Our battery garden tools sell well to owners of small town gardens, who now ask for a machine that mows on its own. We need a robotic lawn mower that works inside a boundary wire and drives back to a dock to charge.

1. Volume: 60,000 a year. Factory cost: at most €150, pack included.
2. Cut 180 mm wide. The owner sets the cutting height without tools, at least from 30 to 50 mm, in steps of 6 mm or less.
3. Travel at 1 km/h or more, climb a 20° lawn, and survive a wheel blocked at full drive.
4. Use our 20 V, 2 Ah slide-on tool pack: 59 × 76 × 117 mm, 0.4 kg, with slots for three 6.3 × 0.8 mm flat tabs at 13 mm pitch. The owner takes it out without tools. It must give 45 minutes of mowing at a mean draw of 50 W.
5. The dock gives 21 V, 2.4 A through two contacts, and the mower enters it nose first. The dock's housing will be drawn to suit the mower.
6. At most 700 × 460 × 270 mm, to fit our carton, and 10 kg with the pack. One hand must be able to carry it.
7. It stays outdoors all season in sun, rain and wet clippings: IP24.
8. Safety to EN 50636-2-107. The blades stop within 2 s when the mower is lifted or its stop control is pressed. It must notice an obstacle from any side.
9. The stop control takes a 150 N slap, and any control that is turned takes 3 N m.
10. The owner changes blades with one common hand tool.
11. We mould plastics and assemble by hand with powered screwdrivers. We have no paint shop and no ultrasonic welder.

---

**What the lawn asks of the wheels**

I start at the mass limit. On a 20° slope, 10 kg pulls back with 98 × sin 20° = 34 N, and I allow 15 % of the load, 14 N, for rolling in grass. With wheels of 100 mm radius that is 48 × 0.1 / 2 = 2.4 N m each, or 4.8 N m if one wheel has to push alone in a turn. A bought brushless gearmotor, 42 mm across with a 139:1 planetary gearbox, gives 3.5 N m continuously and 7 N m at its peak. It turns the wheel at 31 rpm, which is 1.2 km/h on the spike tips and still 1.05 km/h if the spikes sink in to the 90 mm tread.

The driven wheels go at the rear and two free casters at the front. With driven wheels in front, a climb would take load off them: a centre of gravity 110 mm up moves 110 × tan 20° = 40 mm downhill, an eighth of the 331 mm wheelbase. At the rear the same shift adds grip. The pack sits behind the axle for the same reason. I estimate that 70 % of the weight rests on the driven wheels on level ground, to be checked on scales.

The wheel hangs outboard, so its tilt must not reach the gearbox. Two sealed bearings in a moulded flange carry the shaft, 11.5 mm apart. With 45 N at the tread's outer edge, 46 mm beyond the outer bearing, that bearing sees 45 × 57.5 / 11.5 = 225 N. Driving across the slope, half the 34 N acts sideways at the tread and adds 17 × 100 / 11.5 = 148 N. The static rating is about 1 kN. A blocked wheel puts 7 N m into the shaft's two flats. If they drove the plastic wheel directly, the pressure would pass 40 MPa on average and twice that at the edges. A sintered steel hub with a hexagon 22 mm across flats brings the average down to about 6 MPa.

**Cutting with 50 watts**

A rigid steel bar, 180 × 30 × 2 mm, would hold about 11 J at 2,900 rpm and give all of it to a stone or a foot. I choose a disc with three small blades that swing back. Each weighs 2.5 g and moves at 22 m/s, so it carries 0.6 J. The pivots lie at 64.5 mm radius, and the blades reach 25 mm beyond them, for a 180 mm circle. A 60 W brushless motor drives the disc directly, with 0.15 N m rated. Its hub is turned aluminium: bore, pilot and disc seat are cut in one chucking, so the disc runs true.

**Height by hand**

A motorised height setting would need another gearmotor and driver, and the €150 speaks against that. The cutter motor stands in a cup that slides in a guide, and a knob directly above turns a threaded drum. An ordinary thread of 5 mm lead would need seven turns for 35 mm, and a dial could not show the height. With six starts and a 40 mm lead, 315° covers 25 to 60 mm, and each 45° click is 5 mm. So steep a thread may run back by itself: the cutter's 11 N makes up to 11 × 40 / 2π = 70 N mm. The sprung ball holds about 5 N × 0.9 × 30 mm = 135 N mm.

Cup and guide are moulded, so both are drafted, and in the same direction. The play in the bore is least at the lowest cut, about 0.35 mm, and grows to about 1 mm at the highest. I accept that in place of machined faces.

**A dry box under a loose shell**

A bumper strip on each side would need its own switches and leave gaps at the corners. Instead the whole outer shell floats on four rubber posts and can move 8 mm every way before its ribs meet the chassis. The wheel arches have 113 mm radius, so 5 mm remains round the wheel even then. One magnet under the shell and one small Hall board sense the movement. The same board serves four times: shell, stop button and both casters. Each caster drops 14 mm when the nose is lifted and takes its magnet away.

The boards and motors lie in a tub closed by a cover, with fourteen screws. The seal is plain sponge cord, 5.5 mm thick and squeezed to 3.7 mm, which needs no mould of its own. A bellows closes the gap round the sliding cup, and each wheel shaft has a lip seal. Shell, casters and stop button signal through the wall by magnets, and the keys' switches lie under a rubber mat. The pack goes in from below, behind a door with two thumb screws, so rain does not stand on that joint.

**Materials and processes**

At 60,000 a year nearly all housings are injection moulded. There is no paint shop, so each colour is its own piece in coloured resin: green shell, black nose trim, red knob and stop button. Shell, nose trim and stop button are ASA, which stands the sun. The tub and drive wheels are glass-filled polypropylene; the motor cup, flanges, disc and caster forks are glass-filled PA6. The drum is acetal and runs in a PA6 nut. Tub, cover and shell have walls of 3.5 to 4 mm, and the side openings of tub, cover, lid and forks are formed by slides. Without an ultrasonic welder I join by thread-forming screws and snaps, and the red wheel ring by heat-staked pegs. Posts, bellows, caps and key mat are pressed EPDM. Blades, charging contacts and battery terminals are stamped; pins, stems, axles and blade screws are cold headed. Labels and foam seals are die cut.

**Leads and assembly**

The cutter's leads leave through a notch in the cup and hang in a loop that follows the 35 mm travel. The cover's leads share one 26-pole plug with a 400 mm loop, so the cover can lie beside the tub while it is plugged in. The shell's charging lead is 280 mm long from its clip and ends in a sealed M8 plug.

The wheel drives are built aside and pushed into the tub's sockets. The cutter unit follows from above with eight screws, then casters, boards and cover. The knob goes on while a nest holds the cup up. Shield and disc come from below, then shell, skirt and wheels, and the pack last. For service the blades are reached from below with a 3 mm hexagon key.

**Check against the brief**

- Cost: not costed; parts, moulds and labour are to be priced before release. The hand-set height, the repeated Hall board and the cord seal serve it.
- Cut and height: met, 180 mm and 25 to 60 mm in 5 mm steps.
- Speed: met at 20 V and the rated 31 rpm, 1.05 to 1.2 km/h. At the pack's mean 18 V and rated load, sunken spikes leave 1.05 × 18 / 20 = 0.95 km/h, a miss: the gearbox needs a lower ratio, and the climbing torque a new sum. With a nearly flat pack it is to be tested. Climbing: the torque suffices; grip on wet grass is to be tested. Blocked wheel: about 6 MPa in the wheel's socket; the gearbox, and the motor's heat at twice its rated torque, are to be tested.
- Pack: it fits and comes out by hand. Run time is missed on paper: 40 Wh by its label gives 48 minutes, but five cells at a mean of 18 V hold 36 Wh, or 43 minutes. To be tested, and probably two minutes short. Question to the buyer, to be answered before release: may the mower have 2.5 Ah cells in the same pack, which give 2.5 × 18 / 50 × 60 = 54 minutes at a higher price, or are 43 minutes enough?
- Dock: met in layout, with two sprung contacts in the nose about 170 mm above the lawn. The charging diode takes part of the 21 V that five full cells need; what this costs in run time is to be worked out. A pickup board in the nose reads the boundary wire; homing is to be tested.
- Size: met, about 620 × 413 × 237 mm. Mass: met, 9.0 kg. Carrying: by a four-finger grip in the tub's tail, 79 × 22 mm at its mouth; it must be widened if a broad or gloved hand doesn't fit, which is to be tried.
- IP24: to be tested. Sun: the PC lid, ABS cover, PP skirt and wheels need UV-stabilised grades, not yet specified.
- Safety: missed for a lifted tail. The 2 s stop, the guards and the collision sensing are to be tested. The casters notice only a lifted nose; a lifted tail relies on the tilt sensor. This one must stay quiet on a 20° lawn, and at that angle the axle is already 331 × sin 20° = 113 mm up, with the blades running. So the tail must get lift sensing of its own before release; the model still lacks it. To be worked out is how the driven wheels, whose drives are screwed fast to the tub, can drop as the casters do when the load leaves them, with the tub still sealed, and how much drop tells a lift from a bump in the lawn. I expect the shell to trip after about 5 mm fore and aft, but less evenly sideways.
- 150 N slap: about 9 MPa if one foot of the button takes it all; the console's bending is to be tested. 3 N m on the knob: 76 N at its end stop, to be tested. If the cutter jams earlier, the stem's flats press on the ABS knob with about 21 MPa on average and 50 MPa at their edges, where ABS yields at about 40 MPa: the flats must be longer or the knob of a stronger plastic.
- Blade change: met, with one 3 mm hexagon key.

One weakness comes with the layout: the body overhangs the cut by 116 mm on each side, so a strip along walls stays unmown.

design.py (build123d, millimetres) builds the pieces and their assembly, and ends with product, the parts list, where each made piece names the folder of its shop programs. Its other words: bodies: what moves as one, the first standing still; joins: how the copies of a body hold; joints: a tree, each at 0 in the pose drawn; holds_by: the pair that keeps a setting, or hand, or load; lifted: off the floor for this move; stops: copies that meet at the end of a range; couples: gears, screws, belts and cables; followers: pushed along until they touch; rolls: how it runs on the floor; springs: their two ends; cables: drawn only; order: each copy with the way it comes from, and how far; show: about six seconds of the product at work; along: threaded on before the wire is fixed; yearly: how many are made in a year; spec: the ratings, loads, sizes and flows of such a product; drives: what moves each axis; unit: two parts of one bought reducer or screw. Part 1 of 4:

FILE: design.py
"""Robotic lawn mower, 20 V, 180 mm cut. x runs rearward from the drive axle; the lawn is z = 0."""
import math
from functools import cache
from itertools import accumulate

from build123d import *


SIDES = (-1, 1)  # left, right
CUT = Mode.SUBTRACT

# ---- Shell. Outlines in plan are halves (x, y) or (x, y, corner radius); a slope is (z at x = 0, rise per mm).
SHELL_WALL = 3.5
BEAD_OUT, BEAD_HIGH, BEAD_STEP = 1.6, 7, (0.8, 10)  # the rim round the lower edge, and the step over it
EDGE = (95.5, 0.036)  # the lower edge, from the nose to the wheel arch
TAIL_EDGE = [(105, 119), (140, 95), (180, 82)]
TAIL_APRON = [(50, 79), (56, 100)]  # y, z: the tail panel hangs lower than the edge beside it
HULL_LOW, HULL_CREASE, HULL_TOP = (76, 0.036), (212, 0.13), (226, 0.127)
HULL_FOOT = [(-461.5, 0), (-460, 50), (-455, 90), (-444, 123), (-425, 148), (-395, 164), (-357, 169.5), (-310, 169), (-250, 167.5), (-150, 168)]
HULL_SHOULDER = [(-447, 0), (-445, 50), (-436, 89), (-423, 116), (-405, 136), (-381, 151), (-349, 159), (-305, 162), (-248, 162.5), (-150, 163.5)]
SHOULDER_ROUND = [(0, 0), (3.5, 0.42), (9.5, 0.8), (19, 1)]  # inset, share of the height from crease to top
FLANK_SCOOP = [  # z, ends of the chamfers and the floor between them
    (93, [(-427, 148), (-417, 152), (-393, 164), (-357, 169), (-320, 169), (-292, 168), (-274, 172)]),
    (108, [(-433, 135), (-413, 141.5), (-387, 155), (-354, 160.5), (-320, 160.5), (-292, 159), (-268, 171)]),
    (205, [(-434, 90), (-409, 109), (-382, 138), (-346, 150.5), (-280, 154.5), (-218, 154), (-194, 165)]),
]
CHIN_SCOOP = [(88, -459, 46, 58), (102, -451.5, 46, 58), (156, -446.5, 40, 50)]  # z, x of the floor, its half width, half width outside
FENDER = [  # y, side profile (x, z) from the front foot over the top to the rear foot
    (86, [(-268, 60), (-257, 130), (-226, 197), (-165, 218), (-90, 219), (-20, 217), (55, 212), (106, 200), (134, 168), (145, 120), (149, 60)]),
    (114, [(-280, 60), (-266, 130), (-227, 195), (-160, 220), (-90, 233), (-20, 236), (56, 233), (110, 212), (140, 173), (152, 122), (157, 60)]),
    (142, [(-282, 60), (-258, 130), (-202, 193), (-141, 222), (-81, 235), (-20, 237), (49, 232), (103, 209), (133, 171), (147, 121), (153, 60)]),
    (168, [(-264, 60), (-232, 130), (-182, 187), (-130, 219), (-73, 233), (-18, 236), (43, 229), (93, 206), (124, 168), (139, 120), (145, 60)]),
    (188, [(-216, 60), (-197, 128), (-161, 182), (-117, 213), (-67, 227), (-16, 230), (37, 223), (84, 201), (115, 163), (130, 117), (136, 60)]),
    (209, [(-160, 60), (-153, 122), (-130, 172), (-98, 201), (-55, 215), (-11, 219), (31, 213), (71, 192), (101, 157), (116, 113), (121, 60)]),
]
FLAT_Y, FLAT_LEAN = 207, 0.024  # the flat round the wheel arch
ARCH_R = 113
DECK = [(-370, 61, 26), (-225, 97, 60), (-192, 88, 30), (102, 87, 35)]
DECK_TOP = [(-385, 208.5), (-300, 219.5), (-230, 225.5), (-110, 227.5), (0, 224), (60, 220), (115, 214)]
DECK_CROWN = 3
WELL = [(-231, 66, 14), (-70, 79, 100), (92, 78, 27)]
WELL_FOOT = 207
BADGE = [(-308, 58, 5), (-279, 56, 3)]
LOUVRE_FIELD = [(-386, 109, 2), (-360, 138, 40), (-207, 141, 3), (-234, 121, 3)]
LOUVRES = [(-356, 109), (-304, 114), (-254, 119)]  # inner end of each ridge
LOUVRE_SKEW, LOUVRE_Y, LOUVRE_HIGH = 1.1, 137, 5
TAIL_PANEL = [(60, 159, 60), (130, 153.2, 56), (175, 146, 49), (198, 133, 43)]  # z, x, half width
SHELL_GIVE = 8  # every way, until its ribs meet the cover
STOP_RIB_X, STOP_RIB_Y, STOP_RIB_Z = (-170, 40), 22, (192, 172)  # side ribs; front and rear ribs; free ends, the rear ones lower

# ---- Nose trim: half outlines at its foot, its crease, its crown and its inner edge
TRIM_WALL, TRIM_GAP = 2.2, 0.3
TRIM_RINGS = [
    ((283, 0.4), [(-453, 0), (-451, 46), (-444, 80), (-424, 110), (-380, 122), (-320, 122), (-270, 119), (-232, 116)]),
    ((247, 0.135), [(-439, 0), (-438, 46), (-429, 73), (-410, 87), (-369, 94), (-312, 102), (-268, 106), (-238, 107)]),
    ((250, 0.125), [(-408, 0), (-407, 38), (-401, 60), (-388, 74), (-358, 84), (-310, 94), (-272, 100), (-247, 102)]),
    ((249, 0.115), [(-368, 0), (-368, 30), (-365, 46), (-358, 57), (-343, 66), (-308, 76), (-276, 84), (-256, 88)]),
]
NOSE_POCKET = [(149, 0), (149, 55), (112, 65), (106, 86), (215, 91)]  # z, y of the recess that the trim's two points lie in
TRIM_SCREWS = [(-412, 62), (-285, 95)]
PAD_OVER, PAD_UNDER = 0.9, 4.3  # flat screw seats on the sloping top

# ---- Charging port and its contacts
PORT_Z = (149.5, 184.5)
PORT_HALF = (54.5, 43)  # half width of the frame at its foot and its top
MOUTH_Z, MOUTH_HALF = (159, 180), (41.5, 35.5)
PORT_FACE = (-449, 0.17)  # x at its foot, lean
PORT_BACK, PORT_WALL, PORT_EAR, PORT_LIP = -406, 2.2, 2.5, (2.5, 7)  # the lip under the mouth: proud and high
CONTACT_Z, CONTACT_SCREW_Y = 169.5, 19
CONTACT_T, CONTACT_WIDE, CONTACT_R = 0.5, 9, 2
CONTACT_TAB = (4.8, 6.4)  # flat tab DIN 46244 4.8 x 0.5
CONTACT_RUN = [(8, 90), (13, -90), (12, -24), (11, 48), (4, 0)]  # straight, then bend, from the lead's tab to the tip
CONTACT_HOLE = 4.4  # along the foot
CONTACT_BOSS, CONTACT_SLOT = 7.5, (29.6, 35.9)  # the leg is preloaded against the slot's inner edge
CHARGE_LEAD, CLIP_T, CLIP_REACH, CLIP_AT = 5, 1.2, 10.5, (-345, 0, 178)  # a P-clip under the shell takes the lead's pull

# ---- Skirt
SKIRT_WALL = 3.5
SKIRT_TOP = [(-457.5, 0), (-456, 50), (-450.5, 90), (-439.5, 121), (-420.5, 145), (-392, 160.5), (-355, 166.5), (-310, 166.5), (-258, 165.5), (-169, 203), (-85, 203.5)]
SKIRT_FOOT = [(-449, 0), (-447, 48), (-441, 86), (-430, 115), (-412, 138), (-386, 153), (-352, 160), (-305, 161.5), (-245, 162), (-163, 195.5), (-85, 196)]
SKIRT_FOOT_Z, SKIRT_LOW = 15, 34
SKIRT_EDGE = [(-520, 41), (-385, 41, 4), (-383, 21, 5), (-346, 21, 8), (-330, SKIRT_LOW, 8), (-60, SKIRT_LOW)]
COMB_TEETH, COMB_PITCH, COMB_Z, COMB_THICK = 12, 19, 57, 4
PILLARS = [(-404, 118, 146), (-272, 138, 166), (-178, 166, 166)]  # screw pillars: x, y, top
PILLAR_RIBS = [[(-431, 123), (-402, 150)], [(-292, 163), (-254, 163)], [(-204, 183), (-158, 199)]]
PILLAR_BORE = 9.6

# ---- Console
CONSOLE_Z = 202
LID = [(-222, 61, 9), (-85, 75, 100), (-40, 75, 30), (3, 58, 9)]
LID_Z, LID_RIM, LID_WALL = 226, 9, 2.8
LID_HUMP = ([(-200, 51, 4), (-137, 58, 6), (-78, 38, 4)], [(-194, 44.5, 3), (-139, 52, 5), (-92, 33, 3)])
LID_HUMP_Z, LABEL_T = 234.8, 0.2
HINGE_X, HINGE_Z, HINGE_PIN, HINGE_HOLE, HINGE_LONG = -212, 218, 3.5, 3.48, 18
HINGE_KNUCKLE, HINGE_CHEEK, HINGE_EAR = (52.5, 56.5), 58.6, 63  # y of the lid's knuckle, of the cheek under its rim, and of the shell's ear
LID_OPEN, LID_STOP = 94, (-210.3, 47)
LID_MAGNET, LEDGE_Z, LEDGE_X = (-58, -62), 211.5, (-69, -37)
KEYPAD, KEYPAD_T = (-96, -2, 57), 3
KEYPAD_SCREWS = [(x, s * 50.5) for x in (-90, -8) for s in SIDES]
KEYPAD_HOLE = (-81, -10, 44)
CROSS_RIB = (4, 58, 2)  # x, half length, height
LCD_X, LCD_VIEW = -59, (17, 64)
KEY_X, KEY_PITCH, KEY_D = -29, 13.4, 11
KEYS = [(KEY_X, (k - 2.5) * KEY_PITCH) for k in range(6)]
MAT, MAT_CELL, MAT_BEAD = (19, 84), (13, 11), (1.4, 0.8)  # the bead: wide, and high before it is squeezed
STOP_X, STOP_SIZE, STOP_Z, STOP_TRAVEL = 41, (42, 101), (216, 237), 5
STOP_FLANGE, STOP_PLAY, STOP_FOOT_Y = 2, 0.4, 40
PLINTH, PLINTH_TOP = (10, 78, 67), 221
PLINTH_SCREW_Y, STOP_SPRING_Y = 61, 30
STOP_SPRING = (0.8, 10, 32.8, 40)  # wire, outside, fitted and free length
RAIN_PINS = [(83, s * 5) for s in SIDES]
RAIN_SHANK, RAIN_LONG, RAIN_RELIEF, TAG = (4, 6.7), 11.5, (2.3, 0.8), (0.3, 10.5)  # the solder tag: thick, and from the pin to its eye

# ---- Drive wheels. Their own z is the distance from the mower's middle.
AXLE_Z = WHEEL_R = 100
WHEEL_Z, TREAD_R, WHEEL_WALL = (158, 200), 90, 4
SPIKES, SPIKE_ROOT, SPIKE_TIP, WHEEL_PHASE = 18, 6.4, 4.4, 3
WEB_Z, DISH_R = 178, (64, 69)
RING_R, RING_WIDE, RING_PEGS, LAND = 76, 3.4, 6, (83.5, 0.8)  # the raised land round the ring: radius and step
RING_PEG, RING_HEAD = 2.1, (3.4, 0.8)  # heat-staked behind the wheel
CAP_R, CAP_RIM_R, CAP_T, FORKS = 72.5, 62, 3.2, 5
CAP_HUB_R, CAP_DEEP = 29.5, 10.5
FORK_OUT = [(14, 6.5), (42, 9.5), (47, 17), (62, 29.5)]  # half outline of a forked spoke
FORK_SLOT = [(21.5, 2.4), (44, 3.4), (49, 9.5), (67, 19.5)]
HOOK_WIDE, HOOK_T, HOOK_BARB = 8, 2, 0.7

# ---- Chassis
TUB = (-392, 116, -104, 104, 30)
TUB_WALL, TUB_DRAFT, RIM_Z = 4, 1.5, 140
FLOOR_Z, SUMP_Z, SUMP_X = 86, 60, -40  # underside ahead of and behind the step
TONGUE_Z, GASKET_D, GROOVE_Z = 141.5, 5.5, 145.2  # the cord is 0.6 wider than its groove, and squeezed by a third
COVER_WALL, COVER_Z = 3.5, 160
HUMP, HUMP_FOOT, HUMP_DRAFT = (-240, 106, -82, 82, 30), 150, 2
HUMP_BEVEL = (88, 58, 36)  # x of its rear bevel, and y and angle at which this turns the corners, clear of the floating shell
COVER_SCREWS = [(x, s * y) for x, y in ((-400.5, 62), (-358, 112.5), (-228, 112.5), (-135, 112.5), (-48, 112.5), (52, 112.5), (124.5, 50)) for s in SIDES]
POSTS = [(x, s * y) for x, y in ((-320, 126), (106, 124)) for s in SIDES]
POST_TOP, POST_NECK, POST_BORE, POST_SLEEVE = 171, 16, 11, 4
BUMP_MAGNET, BUMP_MAGNET_D, BUMP_Z = (-300, 0), 8, 163
VENT, SOUNDER = (-290, -58), (-290, 58)
INLET_Y, INLET_Z, INLET_PANEL, INLET_RING = -34, 180, 2, 0.8  # the charge socket
LEAD_FORK = (-212, 62, 130)  # x, y and the floor of its slot
COVER_RIBS = (-330, -262)
COVER_LEADS = {"bump": 4, "sounder": 2.5, "charge": 4, "display": 5, "stop": 4, "rain": 2.4}  # their widths, from the middle outward
LANE_PITCH, LOOP_COMB, ROOF_COMB, LOOP_R = 6, (COVER_RIBS[1], -60, 147), (-110, -58, 188), 17  # a comb: x, and y and z of its first lead
GUARD_X, GUARD_Z, GUARD_FINS, GUARD_PITCH, GUARD_T, GUARD_Y = (-4, 14), 25, 16, 13, 3, 150  # the comb behind the blades
GRIP, GRIP_Z, GRIP_WALL = (TUB[1] - 6, 140, -43, 43, 6), 80, 3
BAY, BAY_TOP, BAY_DRAFT = (25, 97, -54, 54, 5), 180, 0.7  # a finger fits on each side of the pack
PACK = (38, 86, -38, 38, 8)  # 20 V slide-on tool pack
PACK_Z, SHOE_Z = (62.5, 179.7), 108
TERMINAL_X, TERMINAL_Y, TERMINAL_SCREW_Y = 32, (-13, 0, 13), 35
TAB, TAB_EYE, TAB_KEY, TAB_OUT = (6.3, 0.8, 28), 25.7, 18.5, 8  # 6.3 mm flat tab; its holes; how far it stands over the bay
DOOR_SCREWS = [(61, s * 67.5) for s in SIDES]
DOOR_T, DOOR_RIM, DOOR_SEAL, DOOR_THREAD = 3.2, 7, 3, 12

# ---- Wheel drives, along the wheel's own z
SOCKET_END, SOCKET_BORE, FLANGE_T, FLANGE_HALF, FLANGE_PITCH = 136, 47, 4, 28.5, 21.5
GEARBOX_D, GEARBOX_Z, MOTOR_Z, GEARBOX_PCD = 42, 90, 40, 36
GEAR_RATIO = 139
SHAFT_D, SHAFT_TIP, SHAFT_FLATS, SHAFT_SHOULDER, SHAFT_END = 12, 10, 8, 164, 193
SHAFT_LEAD_IN = (2, 15)  # long, degrees: the seal's lip rides up it
BEARING_D, BEARING_Z, OUTER_BEARING_D, OUTER_BEARING_Z, SEAL_Z = 24, 138, 21, 150, 156  # bearings 6901-2RS and 6801-2RS, seal 12 x 22 x 7
INNER_SEAT, OUTER_SEAT = BEARING_D - 0.04, OUTER_BEARING_D - 0.04  # the outer rings are pressed in
DRIVE_HEX, DRIVE_SPIGOT = 22, 17
SCREW_SEAL = (5.3, 0.8)  # seat of an O-ring 3 x 1

CUTTER_X, CUT_HEIGHT, CUT_RANGE = -143, 40, (25, 60)
BLADE, BLADE_EYE, BLADE_HOLE, BLADE_R = (35, 18, 0.6), 10, 6.3, 64.5
BLADE_BEVEL, BLADE_SHOULDER, BLADE_THREAD, BLADE_RELIEF = 20, 1.1, 7, (3.1, 1.2)
DISC_R, DISC_SEAT, HUB_PCD = 76, 8, 27
HUB_R, HUB_NECK, HUB_PILOT, HUB_FLANGE, HUB_TOP, SET_SCREW_Z = 19, 9, 7, 5, 22, 17
CUP_Z, CUP_R, CUP_WALL, CUP_DRAFT = (21, 122), 37, 2.5, 0.5
CUP_RIB, CUP_SCREW_R, NUT_SCREW_R = 4, 30.5, 42.5
CUT_MOTOR_D, CUT_MOTOR_LONG, CUT_MOTOR_PCD, CUT_SHAFT = 52, 48, 36, 8
CUT_SHAFT_END = (4.9, 14.4)  # its end, 0.1 past the hub, and the floor of its M4 hole
MOTOR_SEAL, MOTOR_GROOVE = (44, 1.5), 1.15
BELLOWS_LIP, BELLOWS_RIM, BELLOWS_FLANGE, BELLOWS_GAP = 34.2, 57.5, 1, 1.2  # the guide's bosses centre the rim
BELLOWS_BEAD = (0.9, 0.3, 0.6)  # root, crest and height of the sealing bead at each end
SHIELD_R, SHIELD_T = 97, 3
CUP_BOSS, GUIDE_PLAY = 10, 0.3  # the cup's bosses land on the guide at the lowest cut, where the play is least
TOWER_R, TOWER_Z, GUIDE_TOP, GUIDE_SCREW_R = 52, 104, CUT_RANGE[0] + CUP_Z[1] - CUP_BOSS, 62
GUIDE_SCREWS, GUIDE_FLANGE = 8, 4
GUIDE_ANGLES = [360 / GUIDE_SCREWS * (k + 0.5) for k in range(GUIDE_SCREWS)]
LEAD, STARTS, THREAD_R, THREAD_DEEP, THREAD_Z = 40, 6, 23, 2, (139, 188)
NUT_Z, LUG_ANGLE, MASTER_LUG = (115, 127), 44, 2  # one lug is so much thicker
DRUM_FLANGE = (27, NUT_Z[1] + CUT_RANGE[1], 2.2)  # radius, underside, thickness: the nut meets it at the highest cut
THREAD_PITCH, LUG_Z = LEAD / STARTS, sum(NUT_Z) / 2
STEM_D, STEM_FLATS, COLLAR_Z, THRUST_WASHER = 20, (3.5, 4.5), (194, 205), (28, 1)  # unlike flats: the knob goes on one way
HUB_Z = COLLAR_Z[1] + THRUST_WASHER[1]
KNOB_R, KNOB_Z, KNOB_STEP, KNOB_POINTS = 45, (204, 215, 223), 45, 22.5
KNOB_PAD, DIAL_R = (0.9, 19), 55  # the pad at each arm's end: proud and wide
DETENT_R, DETENT_AT, KNOB_STOP_R = 30, 90, 39
DETENT_SPRING = (0.5, 4, 10.9, 15)
DETENT_BALL, DETENT_FLOOR = 4, 192

# ---- Casters
CASTERS = [(-346, s * 78) for s in SIDES]
CASTER_R, CASTER_WIDE, CASTER_TRAIL, CASTER_DROP = 30, 22, 15, 14
CASTER_STEM, CASTER_AXLE, FORK_TOP, CASTER_TOWER = 8, 5, 80, (83, 112)
STEM_PLAY, BUSH_SEAT, TOWER_CAP = 0.4, (9.9, 9.5), (15.8, 1.5, 104)  # pressing the bushes in takes 0.1 of the play; the cap: bore, wall, foot
STEM_CLIP, STEM_GROOVE, AXLE_HALF = CASTER_TOWER[1] + 1 + CASTER_DROP, (7, 0.95), CASTER_WIDE / 2 + 5.2
STEM_TOP, LIFT_MAGNET = STEM_CLIP + 4, 10

# ---- Boards: length, width, middle, height of the underside, screw holes
BOARD_T = 1.6
MAIN_BOARD, MAIN_AT = (100, 160), (-36, 0, 126)
MAIN_HOLES = [(x, s * y) for x, y in ((-44, 74), (5, 74), (44, 26)) for s in SIDES]
PICKUP_BOARD, PICKUP_AT, PICKUP_HOLES = (26, 136), (-366, 0, 98), [(0, s * 36) for s in SIDES]
DISPLAY_BOARD, DISPLAY_AT = (68, 84), (-45.5, 0, 193.4)
DISPLAY_HOLES = [(x, s * y) for x, y in ((-29.5, 38), (3, 25), (30, 25)) for s in SIDES]  # four of them clamp the key mat
HALL_BOARD, HALL_HOLES, HALL_PAIR = (44, 20), [(s * 18, 0) for s in SIDES], 3.6
# The Hall boards see "near" from 8.3 mT and "far" under 7.5; each magnet turns its south pole to its board.
# Lift: 71 mT standing, far when the caster has dropped 10 of its 14, 4 mT at the end.
# Stop: 6 mT up, near when the button's middle is 1.4 down; a press on any edge or corner brings it 2.6 down, to 11 mT.
# Collision: 11 mT at rest; both sensors see far after 5.1 mm ahead or astern, sideways one after 3.6 and the other after 7.2.
LIFT_Z, BUMP_BOARD_Z, STOP_BOARD_Z = STEM_TOP + LIFT_MAGNET + 2.5, 153.6, 197.6
MAIN_NOTCH = (17, 30)  # the wheel motors' leads come up here
MAIN_PLUGS = {"battery": (40, -54), "cover": (-43, -52), "nose": (-43, 54), "cutter": (-12, 50), "cutter sensors": (-43, 26), "left wheel": (24, -24), "right wheel": (24, 24)}
DISPLAY_PLUG, PICKUP_PLUG, HALL_PLUG = (2.5, 0), (4, 0), (0, 6.5)

MAGNET_SEAT = 6.2  # for a glued disc 6 x 3

# Pilot holes of the thread-forming screws, by their diameter, and the clearance holes
PILOT = {2.2: 1.75, 2.9: 2.3, 3.5: 2.8, 3.9: 3.1}
CLEAR = {2.2: 2.6, 2.9: 3.4, 3.5: 4, 3.9: 4.5}


# ================================================================ Sketch helpers
def height(slope, x):
    return slope[0] + slope[1] * x


def whole(half):
    """A half outline with its mirror image, counter-clockwise."""
    return [(p[0], -p[1], *p[2:]) for p in half if p[1]] + half[::-1]


def arch(half):
    """An open outline from the right rear end round the nose to the left rear end."""
    return half[::-1] + [(p[0], -p[1], *p[2:]) for p in half if p[1]]


def oblong(x0, x1, y0, y1, r=0):
    return [(x0, y0, r), (x1, y0, r), (x1, y1, r), (x0, y1, r)]


def polar(r, degrees, at=(0, 0)):
    return (at[0] + r * math.cos(math.radians(degrees)), at[1] + r * math.sin(math.radians(degrees)))


def inset(points, d, closed=True):
    """The outline moved by d to its left (inward if it runs counter-clockwise); corner radii follow."""
    out, n = [], len(points)
    for k, p in enumerate(points):
        here = Vector(*p[:2])
        a = (here - Vector(*points[k - 1][:2])).normalized() if closed or k else None
        b = (Vector(*points[(k + 1) % n][:2]) - here).normalized() if closed or k < n - 1 else a
        a = b if a is None else a
        q = here + Vector(-a.Y - b.Y, a.X + b.X) * (d / (1 + a.dot(b)))
        r = p[2] if len(p) > 2 else 0
        out.append((q.X, q.Y, max(r - math.copysign(1, a.cross(b).Z) * d, 0.3)) if r else (q.X, q.Y))
    return out


def plan(points, z=0, d=0, on=Plane.XY):
    """A polygon with rounded corners, d smaller all round, at the height z over a plane."""
    if sum(p[0] * q[1] - p[1] * q[0] for p, q in zip(points, points[1:] + points[:1])) < 0:
        points = points[::-1]
    points, corners = inset(points, d), []
    for k, p in enumerate(points):
        here = Vector(*p[:2], z)
        a, b = ((Vector(*q[:2], z) - here).normalized() for q in (points[k - 1], points[(k + 1) % len(points)]))
        r, half = p[2] if len(p) > 2 else 0, math.acos(max(a.dot(b), -1)) / 2
        run = r / math.tan(half)
        corners.append((here + a * run, here + (a + b).normalized() * (r / math.sin(half) - r), here + b * run) if r else (here,))
    edges = []
    for c, following in zip(corners, corners[1:] + corners[:1]):
        if len(c) == 3:
            edges.append(Edge.make_three_point_arc(*c))
        edges.append(Edge.make_line(c[-1], following[0]))
    return on * Face(Wire(edges))


def drafted(points, z0, z1, degrees, d=0, on=Plane.XY):
    """Two sections for a ruled loft: the outline at z0, and at z1, where the draft has made it smaller."""
    return [plan(points, z0, d, on), plan(points, z1, d + abs(z1 - z0) * math.tan(math.radians(degrees)), on)]


def taper(points, z0, z1, degrees=1, d=0, on=Plane.XY):
    """The solid between those two sections."""
    return Solid.make_loft([f.outer_wire() for f in drafted(points, z0, z1, degrees, d, on)], True)


def peg(at, d, z0, z1, degrees=0.6, on=Plane.XY):
    """A round boss or core pin: d across at z0, smaller by its draft at z1."""
    base = Plane(on.from_local_coords((*at[:2], z0)), z_dir=on.z_dir * math.copysign(1, z1 - z0))
    if not degrees:
        return Solid.make_cylinder(d / 2, abs(z1 - z0), base)
    return Solid.make_cone(d / 2, d / 2 - abs(z1 - z0) * math.tan(math.radians(degrees)), abs(z1 - z0), base)


def rib(a, b, thick, z0, z1, degrees=0.6, on=Plane.XY):
    """A straight rib from a to b: thick at its root z0, thinner at z1."""
    n = Vector(a[1] - b[1], b[0] - a[0]).normalized() * (thick / 2)
    return taper([(p[0] + s * n.X, p[1] + s * n.Y) for p, s in ((a, -1), (b, -1), (b, 1), (a, 1))], z0, z1, degrees, on=on)


def lathe(profile):
    """A half section (r, z) to revolve about z."""
    return plan(profile, on=Plane.XZ)


def across(profile, y0, y1):
    """A side profile (x, z) as a solid from y0 to y1."""
    return Solid.extrude(plan(profile, -y0, on=Plane.XZ), (0, y1 - y0, 0))


def spacing(points):
    return [0, *accumulate(math.dist(a, b) for a, b in zip(points, points[1:]))]


def ring(points, steps, *closing):
    """A spline through the points, closed by straight lines."""
    rest = [points[-1], *closing, points[0]]
    return Wire([Edge.make_spline([Vector(p) for p in points], parameters=steps), *(Edge.make_line(a, b) for a, b in zip(rest, rest[1:]))])


def stacked(*lofts):
    """Lofts that stand on each other, as one solid with a crease at each joint."""
    faces = [(f, f.center()) for body in lofts for f in body.faces()]
    return Solid(Shell([f for f, c in faces if sum((c - other).length < 1e-3 for _, other in faces) == 1])).fix()


def pair(solid):
    """A feature and its mirror image on the other side."""
    return [solid, solid.mirror(Plane.XZ)]


def fused(first, *others, less=()):
    """One solid from several, less some; a plain solid for a builder to add."""
    body = first.fuse(*others) if others else first
    for cutter in less:
        body = body.cut(cutter)
    return max(body.solids(), key=lambda s: s.volume)


def common(a, b):
    return max((a & b).solids(), key=lambda s: s.volume)


# ================================================================ The skin. w is the depth under the outer surface.
def sloped(outline, slope, dz=0):
    return [(p[0], p[1], height(slope, p[0]) + dz) for p in outline]


@cache
def hull(w):
    """The front body: a drafted wall, a crease and a round shoulder under a sloping top."""
    steps, shoulder = spacing(arch(HULL_FOOT)), []
    for (step, share), lean in zip(SHOULDER_ROUND, (18, 37, 58, 82)):
        slope = [a + (b - a) * share for a, b in zip(HULL_CREASE, HULL_TOP)]
        outline = inset(arch(HULL_SHOULDER), step + w * math.cos(math.radians(lean)), False)
        shoulder.append(ring(sloped(outline, slope, -w * math.sin(math.radians(lean))), steps))
    foot = ring(sloped(inset(arch(HULL_FOOT), w, False), HULL_LOW), steps)
    return stacked(Solid.make_loft([foot, shoulder[0]], True), Solid.make_loft(shoulder))


def flank_scoop(w):
    rings = []
    for z, points in FLANK_SCOOP:
        p = [Vector(*q, z - w * 0.4) for q in inset(points, -w * 1.05, False)]
        line = [p[-2], p[-1], Vector(p[-1].X, 200, p[0].Z), Vector(-470, 200, p[0].Z), p[0], p[1]]
        rings.append(Wire([Edge.make_spline(p[1:-1], parameters=spacing(FLANK_SCOOP[1][1][1:-1])), *(Edge.make_line(a, b) for a, b in zip(line, line[1:]))]))
    return Solid.make_loft(rings, True)


def chin_scoop(w):
    return Solid.make_loft([plan(whole([(x - 8 + w, outer + 6 + w / 3), (x + w, inner + w / 3)]), z - w / 3).outer_wire() for z, x, inner, outer in CHIN_SCOOP], True)


@cache
def fenders(w):
    """The rear body: a valley between two wheel arches, each with a crest and a flat side."""
    grid, rings = [[Vector(x, y, z) for x, z in profile] for y, profile in FENDER], []
    for k, row in enumerate(grid):
        moved = []
        for i, p in enumerate(row):
            along = (row[min(i + 1, len(row) - 1)] - p).normalized() + (p - row[max(i - 1, 0)]).normalized() if 0 < i < len(row) - 1 else Vector(0, 0, 1 if i == 0 else -1)
            normal = along.cross(grid[min(k + 1, len(grid) - 1)][i] - grid[max(k - 1, 0)][i]).normalized()
            flat = Vector(normal.X, 0, normal.Z)
            moved.append(p - flat * (w / flat.dot(flat)))
        rings.append(ring(moved, spacing(FENDER[3][1])))
    left = [r.mirror(Plane.XZ) for r in rings]
    body = stacked(Solid.make_loft(left[1:]), Solid.make_loft([left[1], left[0], rings[0], rings[1]], True), Solid.make_loft(rings[1:]))
    return common(body, Solid.make_loft([plan(oblong(-320, 200, -FLAT_Y + w + FLAT_LEAN * z, FLAT_Y - w - FLAT_LEAN * z), z).outer_wire() for z in (0, 260)], True))


def deck_crown(w):
    """All that lies under the crowned top of the deck."""
    arcs = []
    for x, z in DECK_TOP:
        p = [Vector(x, y, h) for y, h in ((-105, z - w - DECK_CROWN), (0, z - w), (105, z - w - DECK_CROWN), (105, 120), (-105, 120))]
        arcs.append(Wire([Edge.make_three_point_arc(*p[:3]), *(Edge.make_line(a, b) for a, b in zip(p[2:], p[3:] + p[:1]))]))
    return Solid.make_loft(arcs)


@cache
def deck(w):
    body = common(taper(whole(DECK), 150, 240, 2, w - 2.5), deck_crown(w))
    if not w:
        body = body.fillet(2, max(body.faces(), key=lambda f: f.center().Z).edges())
    return fused(body, common(taper(whole(BADGE), 205, 230, 10, w - 2.5), deck_crown(w - 2.5)))


@cache
def nose(w, foot=0):
    """The body that the trim is cut from; with a foot it reaches so much further down."""
    steps, rings = spacing(arch(TRIM_RINGS[1][1])), []
    for (slope, half), (step, drop) in zip(TRIM_RINGS, ((1.05, 0), (0.8, 0.85), (0.3, 1.05), (0.2, 1))):
        half = [*half[:-1], (half[-1][0] - w * step, half[-1][1])]
        rings.append(ring(sloped(inset(arch(half), w * step, False), slope, -w * drop), steps))
    lower = [Pos(-foot / 20, 0, -foot) * rings[0]] if foot else []
    return stacked(Solid.make_loft(lower + rings[:2], True), Solid.make_loft(rings[1:]))


def nose_pocket(w):
    """The recess in the hull's front, seen from ahead; it opens toward the front."""
    outline = [(y, z) for z, y in NOSE_POCKET[1:]]
    outline = outline + [(-y, z) for y, z in outline[::-1]]
    return Solid.extrude(plan(outline, -470, -w, Plane.YZ), (66, 0, 0))


def louvres(w):
    """Three skewed ridges in a sunken field, on the right shoulder."""
    field = Solid.make_loft([plan(LOUVRE_FIELD, z - w, d - w / 2).outer_wire() for z, d in ((-1.2, 1), (1, -1))], True)
    ridges = []
    for x, y in LOUVRES:
        ends = []
        for at, yy, high in ((x - 3, y - 0.5, -3), (x, y + 2, LOUVRE_HIGH), (x + LOUVRE_SKEW * (LOUVRE_Y - y), LOUVRE_Y, 0), (x + LOUVRE_SKEW * (LOUVRE_Y - y) + 2, LOUVRE_Y + 2, -3)):
            yy += w * (1 if yy < 130 else -0.5) / 2
            ends.append(Wire.make_polygon([(at - 19, yy, -3.5 - w), (at + 24, yy, -3.5 - w), (at, yy, high - w * 1.08)]))
        ridges.append(Solid.make_loft(ends, True))
    top = Plane((0, 0, HULL_TOP[0]), (1, 0, HULL_TOP[1]), (-HULL_TOP[1], 0, 1))
    return top * field, [top * r for r in ridges]


def tail_panel(w):
    return Solid.make_loft([plan(oblong(70, x, -half, half, 9), z - w * (z > 190), w * (1.15 if z > 170 else 1)).outer_wire() for z, x, half in TAIL_PANEL])


@cache
def skin(w):
    """The whole outer body, or with w the room inside it."""
    field, ridges = louvres(w)
    recess = nose_pocket(w).cut(nose(TRIM_WALL + TRIM_GAP + w, 60))
    front = fused(hull(w), less=[*pair(flank_scoop(w)), chin_scoop(w), recess, *pair(field)])
    front = fused(front, *(r for ridge in ridges for r in pair(ridge)))
    return fused(fused(front, fenders(w)), deck(w), tail_panel(w))


def under_edge(lift=0):
    """All that lies below the shell's lower edge, without its wheel arches."""
    edge = [(-520, height(EDGE, -520)), (-100, height(EDGE, -100)), *TAIL_EDGE, (220, TAIL_EDGE[-1][1])]
    apron = Solid.extrude(plan([(y, z + lift) for y, z in TAIL_APRON + [(-y, z) for y, z in TAIL_APRON[::-1]]], TAIL_EDGE[1][0], on=Plane.YZ), (60, 0, 0))
    return fused(across([(x, z + lift) for x, z in edge] + [(220, 0), (-520, 0)], -270, 270), less=[apron])


def wheel_arches(lift=0):
    r, lean = ARCH_R + lift, 3
    a, b = (Vector(*polar(r, t, (0, AXLE_Z))) for t in (lean, 180 - lean))
    run = Vector(math.sin(math.radians(lean)), -math.cos(math.radians(lean))) * 50
    line = [b, b + Vector(-run.X, run.Y), a + run, a]
    face = Plane.XZ * Face(Wire([Edge.make_three_point_arc(a, (0, AXLE_Z + r), b), *(Edge.make_line(p, q) for p, q in zip(line, line[1:]))]))
    return pair(Solid.extrude(Pos(0, 175, 0) * face, (0, 95, 0)))


def shell_bead(out, high):
    band = fused(under_edge(high), *wheel_arches(high - 2))
    return [s for body in (hull(-out), fenders(-out), tail_panel(-out)) for s in (body & band).solids()]


# ================================================================ Shell, trim, port and skirt
def both(points):
    return [(x, s * y, *rest) for x, y, *rest in points for s in SIDES]


def pad_top(x):
    return height(HULL_TOP, x) + PAD_OVER


def port_notch():
    return taper(oblong(-480, PORT_BACK + 20, -50, 50, 4), 200, NOSE_POCKET[0][0], 2)


def shell_bosses():
    """Bosses under the shell, each with the height of its free end."""
    return [*(((x, y), top) for x, y, top in both(PILLARS)), *((at, POST_TOP) for at in POSTS), ((CLIP_AT[0], CLIP_AT[1] + CLIP_REACH), CLIP_AT[2])]


def ceiling(body, at):
    return max(point.Z for point, _ in body.find_intersection_points(Axis((*at, 0), (0, 0, 1))))


def stop_ribs():
    """They end the shell's travel edge on against the cover's hump."""
    high, low = STOP_RIB_Z
    reach = lambda z: SHELL_GIVE - (z - HUMP_FOOT) * math.tan(math.radians(HUMP_DRAFT)) - (245 - z) * math.tan(math.radians(0.5))
    ends = [((x, HUMP[3] + reach(high)), (x, HUMP[3] + 28), high) for x in STOP_RIB_X]
    ends += [((HUMP[0] - reach(high), STOP_RIB_Y), (HUMP[0] - 36, STOP_RIB_Y), high), ((HUMP[1] + reach(low), STOP_RIB_Y), (HUMP[1] + 26, STOP_RIB_Y), low)]
    return [one for a, b, z in ends for one in pair(rib(a, b, 3, 245, z, 0.5))]


def well():
    return taper(whole(WELL), 240, WELL_FOOT - 2, 1)


def pin_notch(way):
    """A U round the hinge pin on the right, open upward (1) or downward (-1)."""
    r = HINGE_PIN / 2 + 0.15
    outline = [(-r, -r, r - 0.05), (r, -r, r - 0.05), (r + 0.2, 13), (-r - 0.2, 13)]
    return across([(HINGE_X + x, HINGE_Z + way * z, *corner) for x, z, *corner in outline], HINGE_EAR - 1, HINGE_EAR + 9)


def well_ledges():
    """The lid rides on the shell: the ears of its hinge, the ledges that it leans on when open, and the ledge under its magnet."""
    (x, y), (x0, x1), wall = LID_STOP, LEDGE_X, WELL[1][1]
    ear = taper(oblong(HINGE_X - 5.5, HINGE_X + 5.5, HINGE_EAR, HINGE_EAR + 6), WELL_FOOT, HINGE_Z + 2, 1).cut(pin_notch(1) & well())
    stop = taper([(x, y), (x + 8, y, 2), (x + 19, 66), (x + 40, 68, 1), (x + 40, 73), (x, 69)], WELL_FOOT, LEDGE_Z, 1)
    ledge = taper([(x0 - 3, -wall - 1), (x1 + 3, -wall - 1), (x1, 7 - wall, 2), (x0, 7 - wall, 2)], WELL_FOOT, LEDGE_Z, 1)
    seat = taper(lug(LID_MAGNET, (LID_MAGNET[0], 5 - wall), 5.5), WELL_FOOT, LEDGE_Z, 1)
    return [*pair(ear), *pair(stop), ledge, seat]


def pin_slots():
    """Each hinge pin lies in its ear's notch and under this slot in the well's wall, so the mould needs no slide."""
    return pair(fused(pin_notch(-1), less=[well()]))


def make_shell():
    room = skin(SHELL_WALL)
    collar = taper(whole(WELL), 240, WELL_FOOT, 1, -SHELL_WALL)
    bosses = [peg(at, 8.6, 245, z, 0.5) for at, z in shell_bosses()] + [peg(BUMP_MAGNET, BUMP_MAGNET_D + 5, 245, BUMP_Z, 0.5)]
    pads = [peg(at, 11, pad_top(at[0]) - 1.5, pad_top(at[0]) - PAD_OVER - PAD_UNDER, 3) for at in both(TRIM_SCREWS)]
    with BuildPart() as shell:
        beaded = fused(fused(skin(0), *shell_bead(*BEAD_STEP)), *shell_bead(BEAD_OUT, BEAD_HIGH))
        add(fused(beaded, less=[room.cut(collar, *bosses, *pads, *stop_ribs()), under_edge(), *wheel_arches()]), clean=False)
        add([peg(at, 11, pad_top(at[0]) - 2, pad_top(at[0]), 3) for at in both(TRIM_SCREWS)], clean=False)
        add([well(), port_notch()], mode=CUT, clean=False)
        add(well_ledges(), clean=False)
        add([*pin_slots(), peg(LID_MAGNET, MAGNET_SEAT, LEDGE_Z + 1, LEDGE_Z - 3.2, 0)], mode=CUT, clean=False)
        # screw holes and the seat of the collision magnet
        add([peg(at, CLEAR[3.5], 165, 195, 0) for at in both(TRIM_SCREWS)], mode=CUT, clean=False)
        add([peg(at, PILOT[3.9], z - 1, min(ceiling(room, at) + 0.3, z + 36.5), 0) for at, z in shell_bosses()], mode=CUT, clean=False)
        add(fused(peg(BUMP_MAGNET, BUMP_MAGNET_D + 0.2, BUMP_Z - 1, BUMP_Z + 3, 0), peg(BUMP_MAGNET, BUMP_MAGNET_D - 1, BUMP_Z, ceiling(room, BUMP_MAGNET), 0.5)), mode=CUT, clean=False)
    return shell.part


def port_outline(d=0):
    (z0, z1), (wide, narrow) = PORT_Z, PORT_HALF
    return inset([(-wide, z0, 2), (wide, z0, 2), (narrow, z1, 5), (-narrow, z1, 5)], d)


def trim_floor(lift=0):
    """What the trim's lower edge stands on: the hull's top and the recess in its front."""
    top = across([(x, height(HULL_TOP, x) + TRIM_GAP + lift) for x in (-500, -180)] + [(-180, 60), (-500, 60)], -180, 180)
    return top.cut(nose_pocket(-TRIM_GAP - lift))


def trim_window(d=0):
    (z0, z1), (wide, narrow) = PORT_Z, PORT_HALF
    foot = wide + (wide - narrow) / (z1 - z0)
    return Solid.extrude(plan([(-foot, z0 - 1), (foot, z0 - 1), (narrow, z1, 5), (-narrow, z1, 5)], -470, d - TRIM_GAP, Plane.YZ), (45, 0, 0))


def trim_deck(d=0):
    return taper(whole(DECK), 150, 240, 2, d - 2.5 - TRIM_GAP)


def trim_boss_foot(x):
    return pad_top(x) + PORT_EAR * (x < -400)


def make_nose_trim():
    room = nose(TRIM_WALL)
    with BuildPart() as trim:
        add(nose(0))
        add(room.cut(*(peg(at, 7.4, 225, trim_boss_foot(at[0]), 0.5) for at in both(TRIM_SCREWS))), mode=CUT)
        add([trim_floor(), trim_window(), trim_deck()], mode=CUT)
        add([peg(at, PILOT[3.5], 170, ceiling(room, at) - 0.6, 0) for at in both(TRIM_SCREWS)], mode=CUT)
    return trim.part


def mouth(d):
    (z0, z1), (wide, narrow) = MOUTH_Z, MOUTH_HALF
    return inset([(-wide, z0, 2), (wide, z0, 2), (narrow, z1, 2.5), (-narrow, z1, 2.5)], d)


def port_face(depth=0):
    """The leaning front of the port frame, as a plane with y across and its own y upward."""
    x, lean = PORT_FACE
    return Plane((x + depth - lean * PORT_Z[0], 0, 0), (0, 1, 0), (1, 0, -lean))


def on_port_face(outline, depth):
    stretch = math.hypot(1, PORT_FACE[1])
    return plan([(y, z * stretch, r) for y, z, r in outline], on=port_face(depth))


def port_shadow():
    """All that lies behind the port's rim, and from its ears on all round."""
    ears = TRIM_SCREWS[0][0] - 5.5
    behind = Solid.make_loft([on_port_face(port_outline(), 3.6).outer_wire(), plan(port_outline(-0.4), ears, on=Plane.YZ).outer_wire()], True)
    return fused(behind, across(oblong(ears, ears + 60, 120, 220), -100, 100))


def make_port_frame():
    x, y = TRIM_SCREWS[0]
    with BuildPart() as port:
        loft([on_port_face(port_outline(2), 0), on_port_face(port_outline(0.1), 2), on_port_face(port_outline(), 3.6)], ruled=True)
        loft([on_port_face(mouth(-PORT_WALL), 3), plan(mouth(0.6 - PORT_WALL), PORT_BACK, on=Plane.YZ)], ruled=True)
        (proud, high), foot, half = PORT_LIP, PORT_Z[0] + 0.6, PORT_HALF[0] - 1.2
        lip = [(-half, foot, 1), (half, foot, 1), (half - high / 3, foot + high, 1), (high / 3 - half, foot + high, 1)]
        loft([on_port_face(lip, 2), on_port_face([(y, z - 0.4, r) for y, z, r in inset(lip, 1.5)], -proud)], ruled=True)
        # forked ears that the trim's screws clamp, and the contacts' bosses
        ear = taper(oblong(37, y + 5.5, pad_top(x), pad_top(x) + PORT_EAR), x - 33, x + 5, 0.55, -0.3, Plane.YZ)
        fork = Solid.extrude(plan([(x - 2.1, y - 2, 1.9), (x + 6, y - 2.2), (x + 6, y + 2.2), (x - 2.1, y + 2, 1.9)], 170), (0, 0, 10))
        add(pair(common(ear, port_shadow()).cut(fork)) + [peg((s * CONTACT_SCREW_Y, CONTACT_Z), 6.6, PORT_BACK - 1, PORT_BACK + CONTACT_BOSS, on=Plane.YZ) for s in SIDES])
        loft([on_port_face(mouth(-2), -0.3), on_port_face(mouth(0), 2), plan(mouth(0.6), PORT_BACK - PORT_WALL, on=Plane.YZ)], ruled=True, mode=CUT)
        for s in SIDES:
            add(peg((s * CONTACT_SCREW_Y, CONTACT_Z), PILOT[2.9], PORT_BACK + 9, PORT_BACK - 5, 0, Plane.YZ), mode=CUT)
            extrude(plan(oblong(*sorted(s * edge for edge in CONTACT_SLOT), CONTACT_Z - 5.2, CONTACT_Z + 5.2, 0.5), PORT_BACK + 1, on=Plane.YZ), 4, dir=(-1, 0, 0), mode=CUT)
    return port.part


def strip(run, thick, r):
    """Side view of a bent strip: straights and bends (positive to the left), starting downward at the origin."""
    at, heading, edges = Vector(0, 0), -90, ([], [])
    left = lambda degrees: Vector(*polar(1, degrees + 90))
    for straight, bend in run:
        end = at + Vector(*polar(straight, heading))
        for side, s in zip(edges, SIDES):
            side.append(Edge.make_line(*(p + left(heading) * (s * thick / 2) for p in (at, end))))
        at, radius = end, math.copysign(r + thick / 2, bend)
        if bend:
            centre = at + left(heading) * radius
            for side, s in zip(edges, SIDES):
                side.append(Edge.make_three_point_arc(*(centre - left(heading + bend * k / 2) * (radius - s * thick / 2) for k in range(3))))
            at, heading = centre - left(heading + bend) * radius, heading + bend
    return Face(Wire([*edges[0], Edge.make_line(edges[0][-1] @ 1, edges[1][-1] @ 1), *edges[1], Edge.make_line(edges[0][0] @ 0, edges[1][0] @ 0)]))


def make_charging_contact():
    """Its foot lies on z = 0 round the screw; the dock's pin slides along the bowed leg."""
    bend = CONTACT_R + CONTACT_T / 2
    start = Pos(-CONTACT_HOLE - bend, CONTACT_RUN[0][0] + bend + CONTACT_T / 2, -CONTACT_WIDE / 2)
    with BuildPart() as contact:
        extrude(Plane.XZ * start * strip(CONTACT_RUN, CONTACT_T, CONTACT_R), CONTACT_WIDE, dir=(0, -1, 0))
        Cylinder(3.2 / 2, 3, mode=CUT)
        tip = start.position.Y
        add(pair(across(oblong(-CONTACT_HOLE - 2 * bend, -CONTACT_HOLE, tip - CONTACT_TAB[1], tip + 1), CONTACT_TAB[0] / 2, CONTACT_WIDE)), mode=CUT)
    return contact.part


def skirt_body(w, past=0):
    rings = []
    for half, slope, dz in ((SKIRT_FOOT, (SKIRT_FOOT_Z, 0), 0), (SKIRT_TOP, EDGE, -0.2)):
        points = sloped(inset(arch([*half[:-1], (half[-1][0] + past, half[-1][1])]), w, False), slope, dz)
        rings.append(ring(points[2:-2], spacing(arch(SKIRT_TOP)[2:-2]), points[-2], points[-1], points[0], points[1]))
    return Solid.make_loft(rings, True)


def skirt_floor(lift=0):
    """All that lies below the skirt's lower edge."""
    edge = across([(x, z + lift, *r) for x, z, *r in SKIRT_EDGE] + [(-60, 0), (-520, 0)], -260, 260)
    half = COMB_PITCH * (COMB_TEETH - 1) / 2 + COMB_THICK / 2
    return fused(edge, taper(oblong(-500, -418, -half - 2.5, half + 2.5), 10, COMB_Z + lift, 2))


def skirt_arches(lift=0):
    return pair(peg((0, AXLE_Z), 2 * (ARCH_R + lift), 150, 260, 0, Plane.XZ))

def comb_teeth():
    """Each tooth is a fin under the wall and a gusset behind it."""
    face, teeth = skirt_body(0), []
    for k in range(COMB_TEETH):
        y = (k - (COMB_TEETH - 1) / 2) * COMB_PITCH
        x = round(min(p.X for p, _ in face.find_intersection_points(Axis((0, y, COMB_Z), (1, 0, 0)))), 1) + 0.9
        levels = ((SKIRT_LOW - 2, x + 12, x + 18, 0.5), (COMB_Z - 10, x + 4, x + 22, 0.2), (COMB_Z, x, x + 22.5, 0), (COMB_Z + 16, x - 1, x + 2.5, 0.7))
        teeth.append(Solid.make_loft([plan(oblong(a, b, y - COMB_THICK / 2 + d, y + COMB_THICK / 2 - d), z).outer_wire() for z, a, b, d in levels], True))
    return teeth


def pillar_bores():
    """Core pins of the skirt's pillars: the screws and the driver go up inside them."""
    return [peg(at, PILLAR_BORE + 2.2, 20, at[2] - SKIRT_WALL, 0.5) for at in both(PILLARS)]


def make_skirt():
    with BuildPart() as skirt:
        add(fused(skirt_body(0), *(common(skirt_body(-2), a) for a in skirt_arches(3))))
        ribs = [rib(at[:2], end, 2.6, 30, height(EDGE, at[0]) - 3, 0.5) for at, ends in zip(PILLARS, PILLAR_RIBS) for end in ends]
        add(skirt_body(SKIRT_WALL, 5).cut(*(r for one in ribs for r in pair(one))), mode=CUT)
        add([peg(at, PILLAR_BORE + 7, 20, at[2], 0.5) for at in both(PILLARS)])
        add([skirt_floor(), *pillar_bores(), *(peg(at, CLEAR[3.9], at[2] - 5, at[2], 0) for at in both(PILLARS))], mode=CUT)
        add([*skirt_arches(), across(oblong(-93, -40, 20, 110), -260, 260)], mode=CUT)
        add(comb_teeth())
    return skirt.part


# ================================================================ Drive wheel, its cover and its ring
def spike(angle, z0, z1, r=WHEEL_R):
    outline = [(TREAD_R - 2, -SPIKE_ROOT / 2), (r, -SPIKE_TIP / 2, 1), (r, SPIKE_TIP / 2, 1), (TREAD_R - 2, SPIKE_ROOT / 2)]
    return Rot(0, 0, angle) * taper(outline, z0, z1, 0.6)


def hexagon(flats):
    return [polar(flats / math.sqrt(3), 60 * k) for k in range(6)]


def fork_angles(between=False):
    return [270 + 360 / FORKS * (k + between / 2) for k in range(FORKS)]


def hook_windows():
    return [Rot(0, 0, a) * Solid.extrude(plan(oblong(CAP_RIM_R - 2.6, CAP_RIM_R + 2.5, -HOOK_WIDE / 2 - 0.4, HOOK_WIDE / 2 + 0.4), WEB_Z - WHEEL_WALL - 1), (0, 0, WHEEL_WALL + 3)) for a in fork_angles(True)]


def ring_pegs():
    return [polar(RING_R, 360 / RING_PEGS * k) for k in range(RING_PEGS)]


def make_drive_wheel():
    (z0, z1), w, mid = WHEEL_Z, WHEEL_WALL, sum(WHEEL_Z) / 2
    seat = z1 - CAP_T + 1
    with BuildPart() as wheel:
        outside = [(TREAD_R - 0.4, z0), (TREAD_R, mid), (TREAD_R - 0.4, z1 - LAND[1], 2.5), (LAND[0], z1 - LAND[1]), (LAND[0] - 0.4, z1), (CAP_R + 0.4, z1), (CAP_R + 0.3, seat), (DISH_R[1], seat), (DISH_R[0] + 2, WEB_Z, 1.5), (DRIVE_SPIGOT / 2 + 0.1, WEB_Z)]
        inside = [(DRIVE_SPIGOT / 2 + 0.1, WEB_Z - w), (DISH_R[0] + 1.4 + w, WEB_Z - w, 3), (DISH_R[1] - 0.5 + w, seat - 3), (CAP_R + 5.6, seat - 3), (CAP_R + 7.6, z1 - w), (TREAD_R - w - 0.4, z1 - w, 2), (TREAD_R - w + 0.4, z0)]
        revolve(lathe(outside + inside), Axis.Z)
        add([spike(360 / SPIKES * k, mid, z1 - LAND[1] - 0.4) for k in range(SPIKES)] + [spike(360 / SPIKES * (k + 0.5), mid, z0 + 6, WHEEL_R - 3) for k in range(SPIKES)])
        # hexagon socket for the drive hub, and ribs
        loft(drafted(hexagon(DRIVE_HEX + 6.4), WEB_Z - w + 0.5, SHAFT_SHOULDER + 0.5, 1), ruled=True)
        add([Rot(0, 0, a) * rib((12, 0), (DISH_R[0] + 4, 0), 2, WEB_Z - w + 0.5, SHAFT_SHOULDER + 1.5) for a in fork_angles()])
        loft(drafted(hexagon(DRIVE_HEX + 0.35), SHAFT_SHOULDER, WEB_Z - w, 0.5), ruled=True, mode=CUT)
        add(peg((0, 0), DRIVE_SPIGOT + 0.2, z0, z1, 0), mode=CUT)
        # ridges of the dish, behind the spokes
        add([Rot(0, 0, a) * rib((30, 0), (DISH_R[1] - 1, 0), 2.4, WEB_Z - 0.5, WEB_Z + 9, 1.5) for a in fork_angles()])
        revolve(lathe(oblong(RING_R - RING_WIDE / 2 - 0.1, RING_R + RING_WIDE / 2 + 0.1, z1 - 1, z1 + 1)), Axis.Z, mode=CUT)
        add([peg(at, RING_PEG + 0.3, z1, z1 - 7, 0) for at in ring_pegs()] + hook_windows(), mode=CUT)
    return wheel.part


def make_wheel_ring(staked=True):
    z, half, back = WHEEL_Z[1] - 1, RING_WIDE / 2, WHEEL_Z[1] - CAP_T - 2
    head, high = RING_HEAD
    with BuildPart() as bead:
        revolve(lathe([(RING_R - half, z), (RING_R + half, z), (RING_R + half - 0.1, z + 2.2, 1.3), (RING_R - half + 0.1, z + 2.2, 1.3)]), Axis.Z)
        add([peg(at, RING_PEG, z, back if staked else back - high * (head / RING_PEG) ** 2 * 1.1, 0.55) for at in ring_pegs()])
        if staked:
            add([peg(at, head, back, back - high, 0) for at in ring_pegs()])
    return bead.part


def cap_hub(w):
    face = WHEEL_Z[1] + 1
    return lathe([(0, face - w), (17.5 - w / 2, face - w), (19.5 - w * 0.7, face - 1.2 - w * 0.7), (CAP_HUB_R - w * 1.35, face - CAP_DEEP), (0, face - CAP_DEEP)])


def cap_shadow():
    """What lies outside the cover's back: the spokes reach down to the hub's cone."""
    face = WHEEL_Z[1] + 1
    steps = [(0, face - CAP_DEEP), (CAP_HUB_R + 0.1, face - CAP_DEEP), (CAP_HUB_R + 0.6, face - CAP_T), (2 * CAP_R, face - CAP_T), (2 * CAP_R, face + 30), (0, face + 30)]
    return Solid.revolve(lathe(steps), 360, Axis.Z)


def hook_sides():
    return taper(oblong(50, 70, -HOOK_WIDE / 2, HOOK_WIDE / 2), WHEEL_Z[1] + 2, WEB_Z - 10, 0.6, -0.2)


def make_wheel_cover():
    face = WHEEL_Z[1] + 1
    back, catch = face - CAP_T, WEB_Z - WHEEL_WALL - 0.1
    with BuildPart() as cap:
        revolve(cap_hub(0), Axis.Z)
        slot = taper(whole([*FORK_SLOT, (CAP_R, 0)]), face + 1, face - 12, 3, -0.3)
        spoke = common(taper(whole([*FORK_OUT, (66.5, 18)]), face - CAP_DEEP, face - 0.2, 6, -0.75), cap_shadow())
        add([Rot(0, 0, a) * spoke for a in fork_angles()])
        add([Rot(0, 0, a) * taper(oblong(16, 24.5, -2.6, 2.6), face - 7.5, face - 2, 6) for a in fork_angles(True)])
        revolve(cap_hub(2.2), Axis.Z, mode=CUT)
        add([Rot(0, 0, a) * slot for a in fork_angles()], mode=CUT)
        revolve(lathe([(CAP_RIM_R, back), (CAP_R, back), (CAP_R - 0.2, face - 0.4, 0.8), (68, face - 0.4), (67.5, face - 1.8), (CAP_RIM_R + 0.1, face - 1.8)]), Axis.Z)
        # snap hooks through the wheel's web
        r = CAP_RIM_R + 1.3
        hook = [(r + 0.3, back + 1), (r - 0.1, catch - 3.5), (r - 1.2, catch - 3.5), (r - 3.9 - HOOK_BARB, catch - 0.6), (r - 3.9 - HOOK_BARB, catch), (r - HOOK_T, catch), (r - HOOK_T + 0.3, back + 1)]
        hook = common(across(hook, -HOOK_WIDE, HOOK_WIDE), hook_sides())
        add([Rot(0, 0, a) * hook for a in fork_angles(True)])
    return cap.part


# ================================================================ Console
def lid_body(w):
    foot = LID_Z - LID_RIM - bool(w)
    tray = Solid.make_loft([plan(whole(LID), z, d).outer_wire() for z, d in ((foot, w - 0.03 * bool(w)), (LID_Z - 1.6 - w * 0.4, w + 0.25), (LID_Z - w, w * 0.7 + 2.6))], True)
    hump = Solid.make_loft([plan(whole(outline), z - w, w * 0.45).outer_wire() for outline, z in zip(LID_HUMP, (LID_Z, LID_HUMP_Z))], True)
    dimple = peg((LID[-1][0] + 4, 0), 44 + 2 * w, LID_Z + 1, LID_Z - 4.5 - w, 32)
    return fused(tray, hump, less=[dimple])


def make_lid():
    knuckle = [(HINGE_X - 4.5, LID_Z - 1.5), (HINGE_X - 4.2, HINGE_Z - 5, 4), (HINGE_X + 6, HINGE_Z - 5, 8), (HINGE_X + 24, LID_Z - 1.5)]
    cheek = [(HINGE_X - 4.4, LID_Z - 2.5), (HINGE_X - 4.2, HINGE_Z - 5, 4), (HINGE_X + 4.2, HINGE_Z - 5, 4), (HINGE_X + 4.4, LID_Z - 2.5)]
    with BuildPart() as lid:
        add(lid_body(0))
        add(lid_body(LID_WALL), mode=CUT)
        for side, ys in ((knuckle, HINGE_KNUCKLE), (cheek, (HINGE_CHEEK, HINGE_EAR - 1.6))):
            add(pair(common(across(side, 40, 70), taper(oblong(HINGE_X - 9, HINGE_X + 27, *ys), LID_Z - 1, HINGE_Z - 6, 0.6))))
        add(peg((HINGE_X, HINGE_Z), HINGE_HOLE, -70, 70, 0, Plane.XZ), mode=CUT)
        # the round boss of the magnet that keeps it shut
        revolve(Pos(*LID_MAGNET) * lathe([(7.6, LID_Z - 2), (7.8, LID_Z - 7), (9, LID_Z - 7), (9.2, LID_Z - 2)]), Axis((*LID_MAGNET, 0), (0, 0, 1)))
        add(peg(LID_MAGNET, 9.6, LID_Z - 2, LEDGE_Z))
        add([peg(LID_MAGNET, MAGNET_SEAT, LEDGE_Z, LEDGE_Z + 3.2, 0), peg(LID_MAGNET, 5, LEDGE_Z, LID_Z - LID_WALL)], mode=CUT)
    return lid.part


def hinge_pin_profile():
    r = HINGE_PIN / 2
    return [(0, 0), (r - 0.3, 0), (r, 0.6), (r, HINGE_LONG - 0.4), (r - 0.3, HINGE_LONG), (0, HINGE_LONG)]


def make_hinge_pin():
    """Knurled at z = 0 to 4, where it sticks in the lid's knuckle."""
    with BuildPart() as pin:
        revolve(lathe(hinge_pin_profile()), Axis.Z)
    return pin.part


def label_outline():
    return [(x, y, 2) for x, y, _ in inset(whole(LID_HUMP[1]), 2)]


def make_lid_label():
    with BuildPart() as label:
        extrude(plan(label_outline()), LABEL_T, dir=(0, 0, 1))
    return label.part


def centred(at, size, r=0):
    return oblong(at[0] - size[0] / 2, at[0] + size[0] / 2, at[1] - size[1] / 2, at[1] + size[1] / 2, r)


def on_board(at, holes):
    return [(at[0] + x, at[1] + y) for x, y in holes]


def make_keypad_plate():
    x0, x1, half = KEYPAD
    top = CONSOLE_Z + KEYPAD_T
    with BuildPart() as plate:
        loft(drafted(oblong(x0, x1, -half, half, 4), CONSOLE_Z, top, 8), ruled=True)
        add(peg((CUTTER_X, 0), 2 * KNOB_R + 17, CONSOLE_Z, top, 0), mode=CUT)
        # the board's bosses, two ribs that hold the key mat's walls, and a rim that keeps the plate flat on its seal
        add([peg(at, 5.2, CONSOLE_Z, DISPLAY_AT[2] + BOARD_T, 1.5) for at in on_board(DISPLAY_AT, DISPLAY_HOLES)])
        add([rib((x, -MAT[1] / 2 + 4), (x, MAT[1] / 2 - 4), 1.6, CONSOLE_Z, CONSOLE_Z - 5) for x in (KEY_X + s * (MAT[0] / 2 + 0.8) for s in SIDES)])
        add(taper(console_hole(), CONSOLE_Z, CONSOLE_Z - 5.5, 1, 0.3).cut(taper(console_hole(), CONSOLE_Z - 5.5, CONSOLE_Z, 1, 1.8)))
        extrude(plan(centred((LCD_X, 0), LCD_VIEW, 1), CONSOLE_Z), KEYPAD_T, dir=(0, 0, 1), mode=CUT)
        extrude(plan(centred((LCD_X, 0), LCD_VIEW, 1), CONSOLE_Z, -2.2), 1, dir=(0, 0, 1), mode=CUT)
        add([peg(at, KEY_D + 0.6, CONSOLE_Z, top, 0) for at in KEYS] + [peg(at, CLEAR[2.9], CONSOLE_Z, top, 0) for at in KEYPAD_SCREWS], mode=CUT)
        add([peg(at, PILOT[2.2], DISPLAY_AT[2], CONSOLE_Z + 0.5, 0) for at in on_board(DISPLAY_AT, DISPLAY_HOLES)], mode=CUT)
    return plate.part


def make_display_window():
    with BuildPart() as window:
        extrude(plan(centred((0, 0), LCD_VIEW, 1), 0, -2), 1, dir=(0, 0, 1))
    return window.part


def key_cells(d=0):
    return [taper(centred(at, MAT_CELL, 2), DISPLAY_AT[2] + BOARD_T - 1, CONSOLE_Z - 1 + d, 1, -d) for at in KEYS]
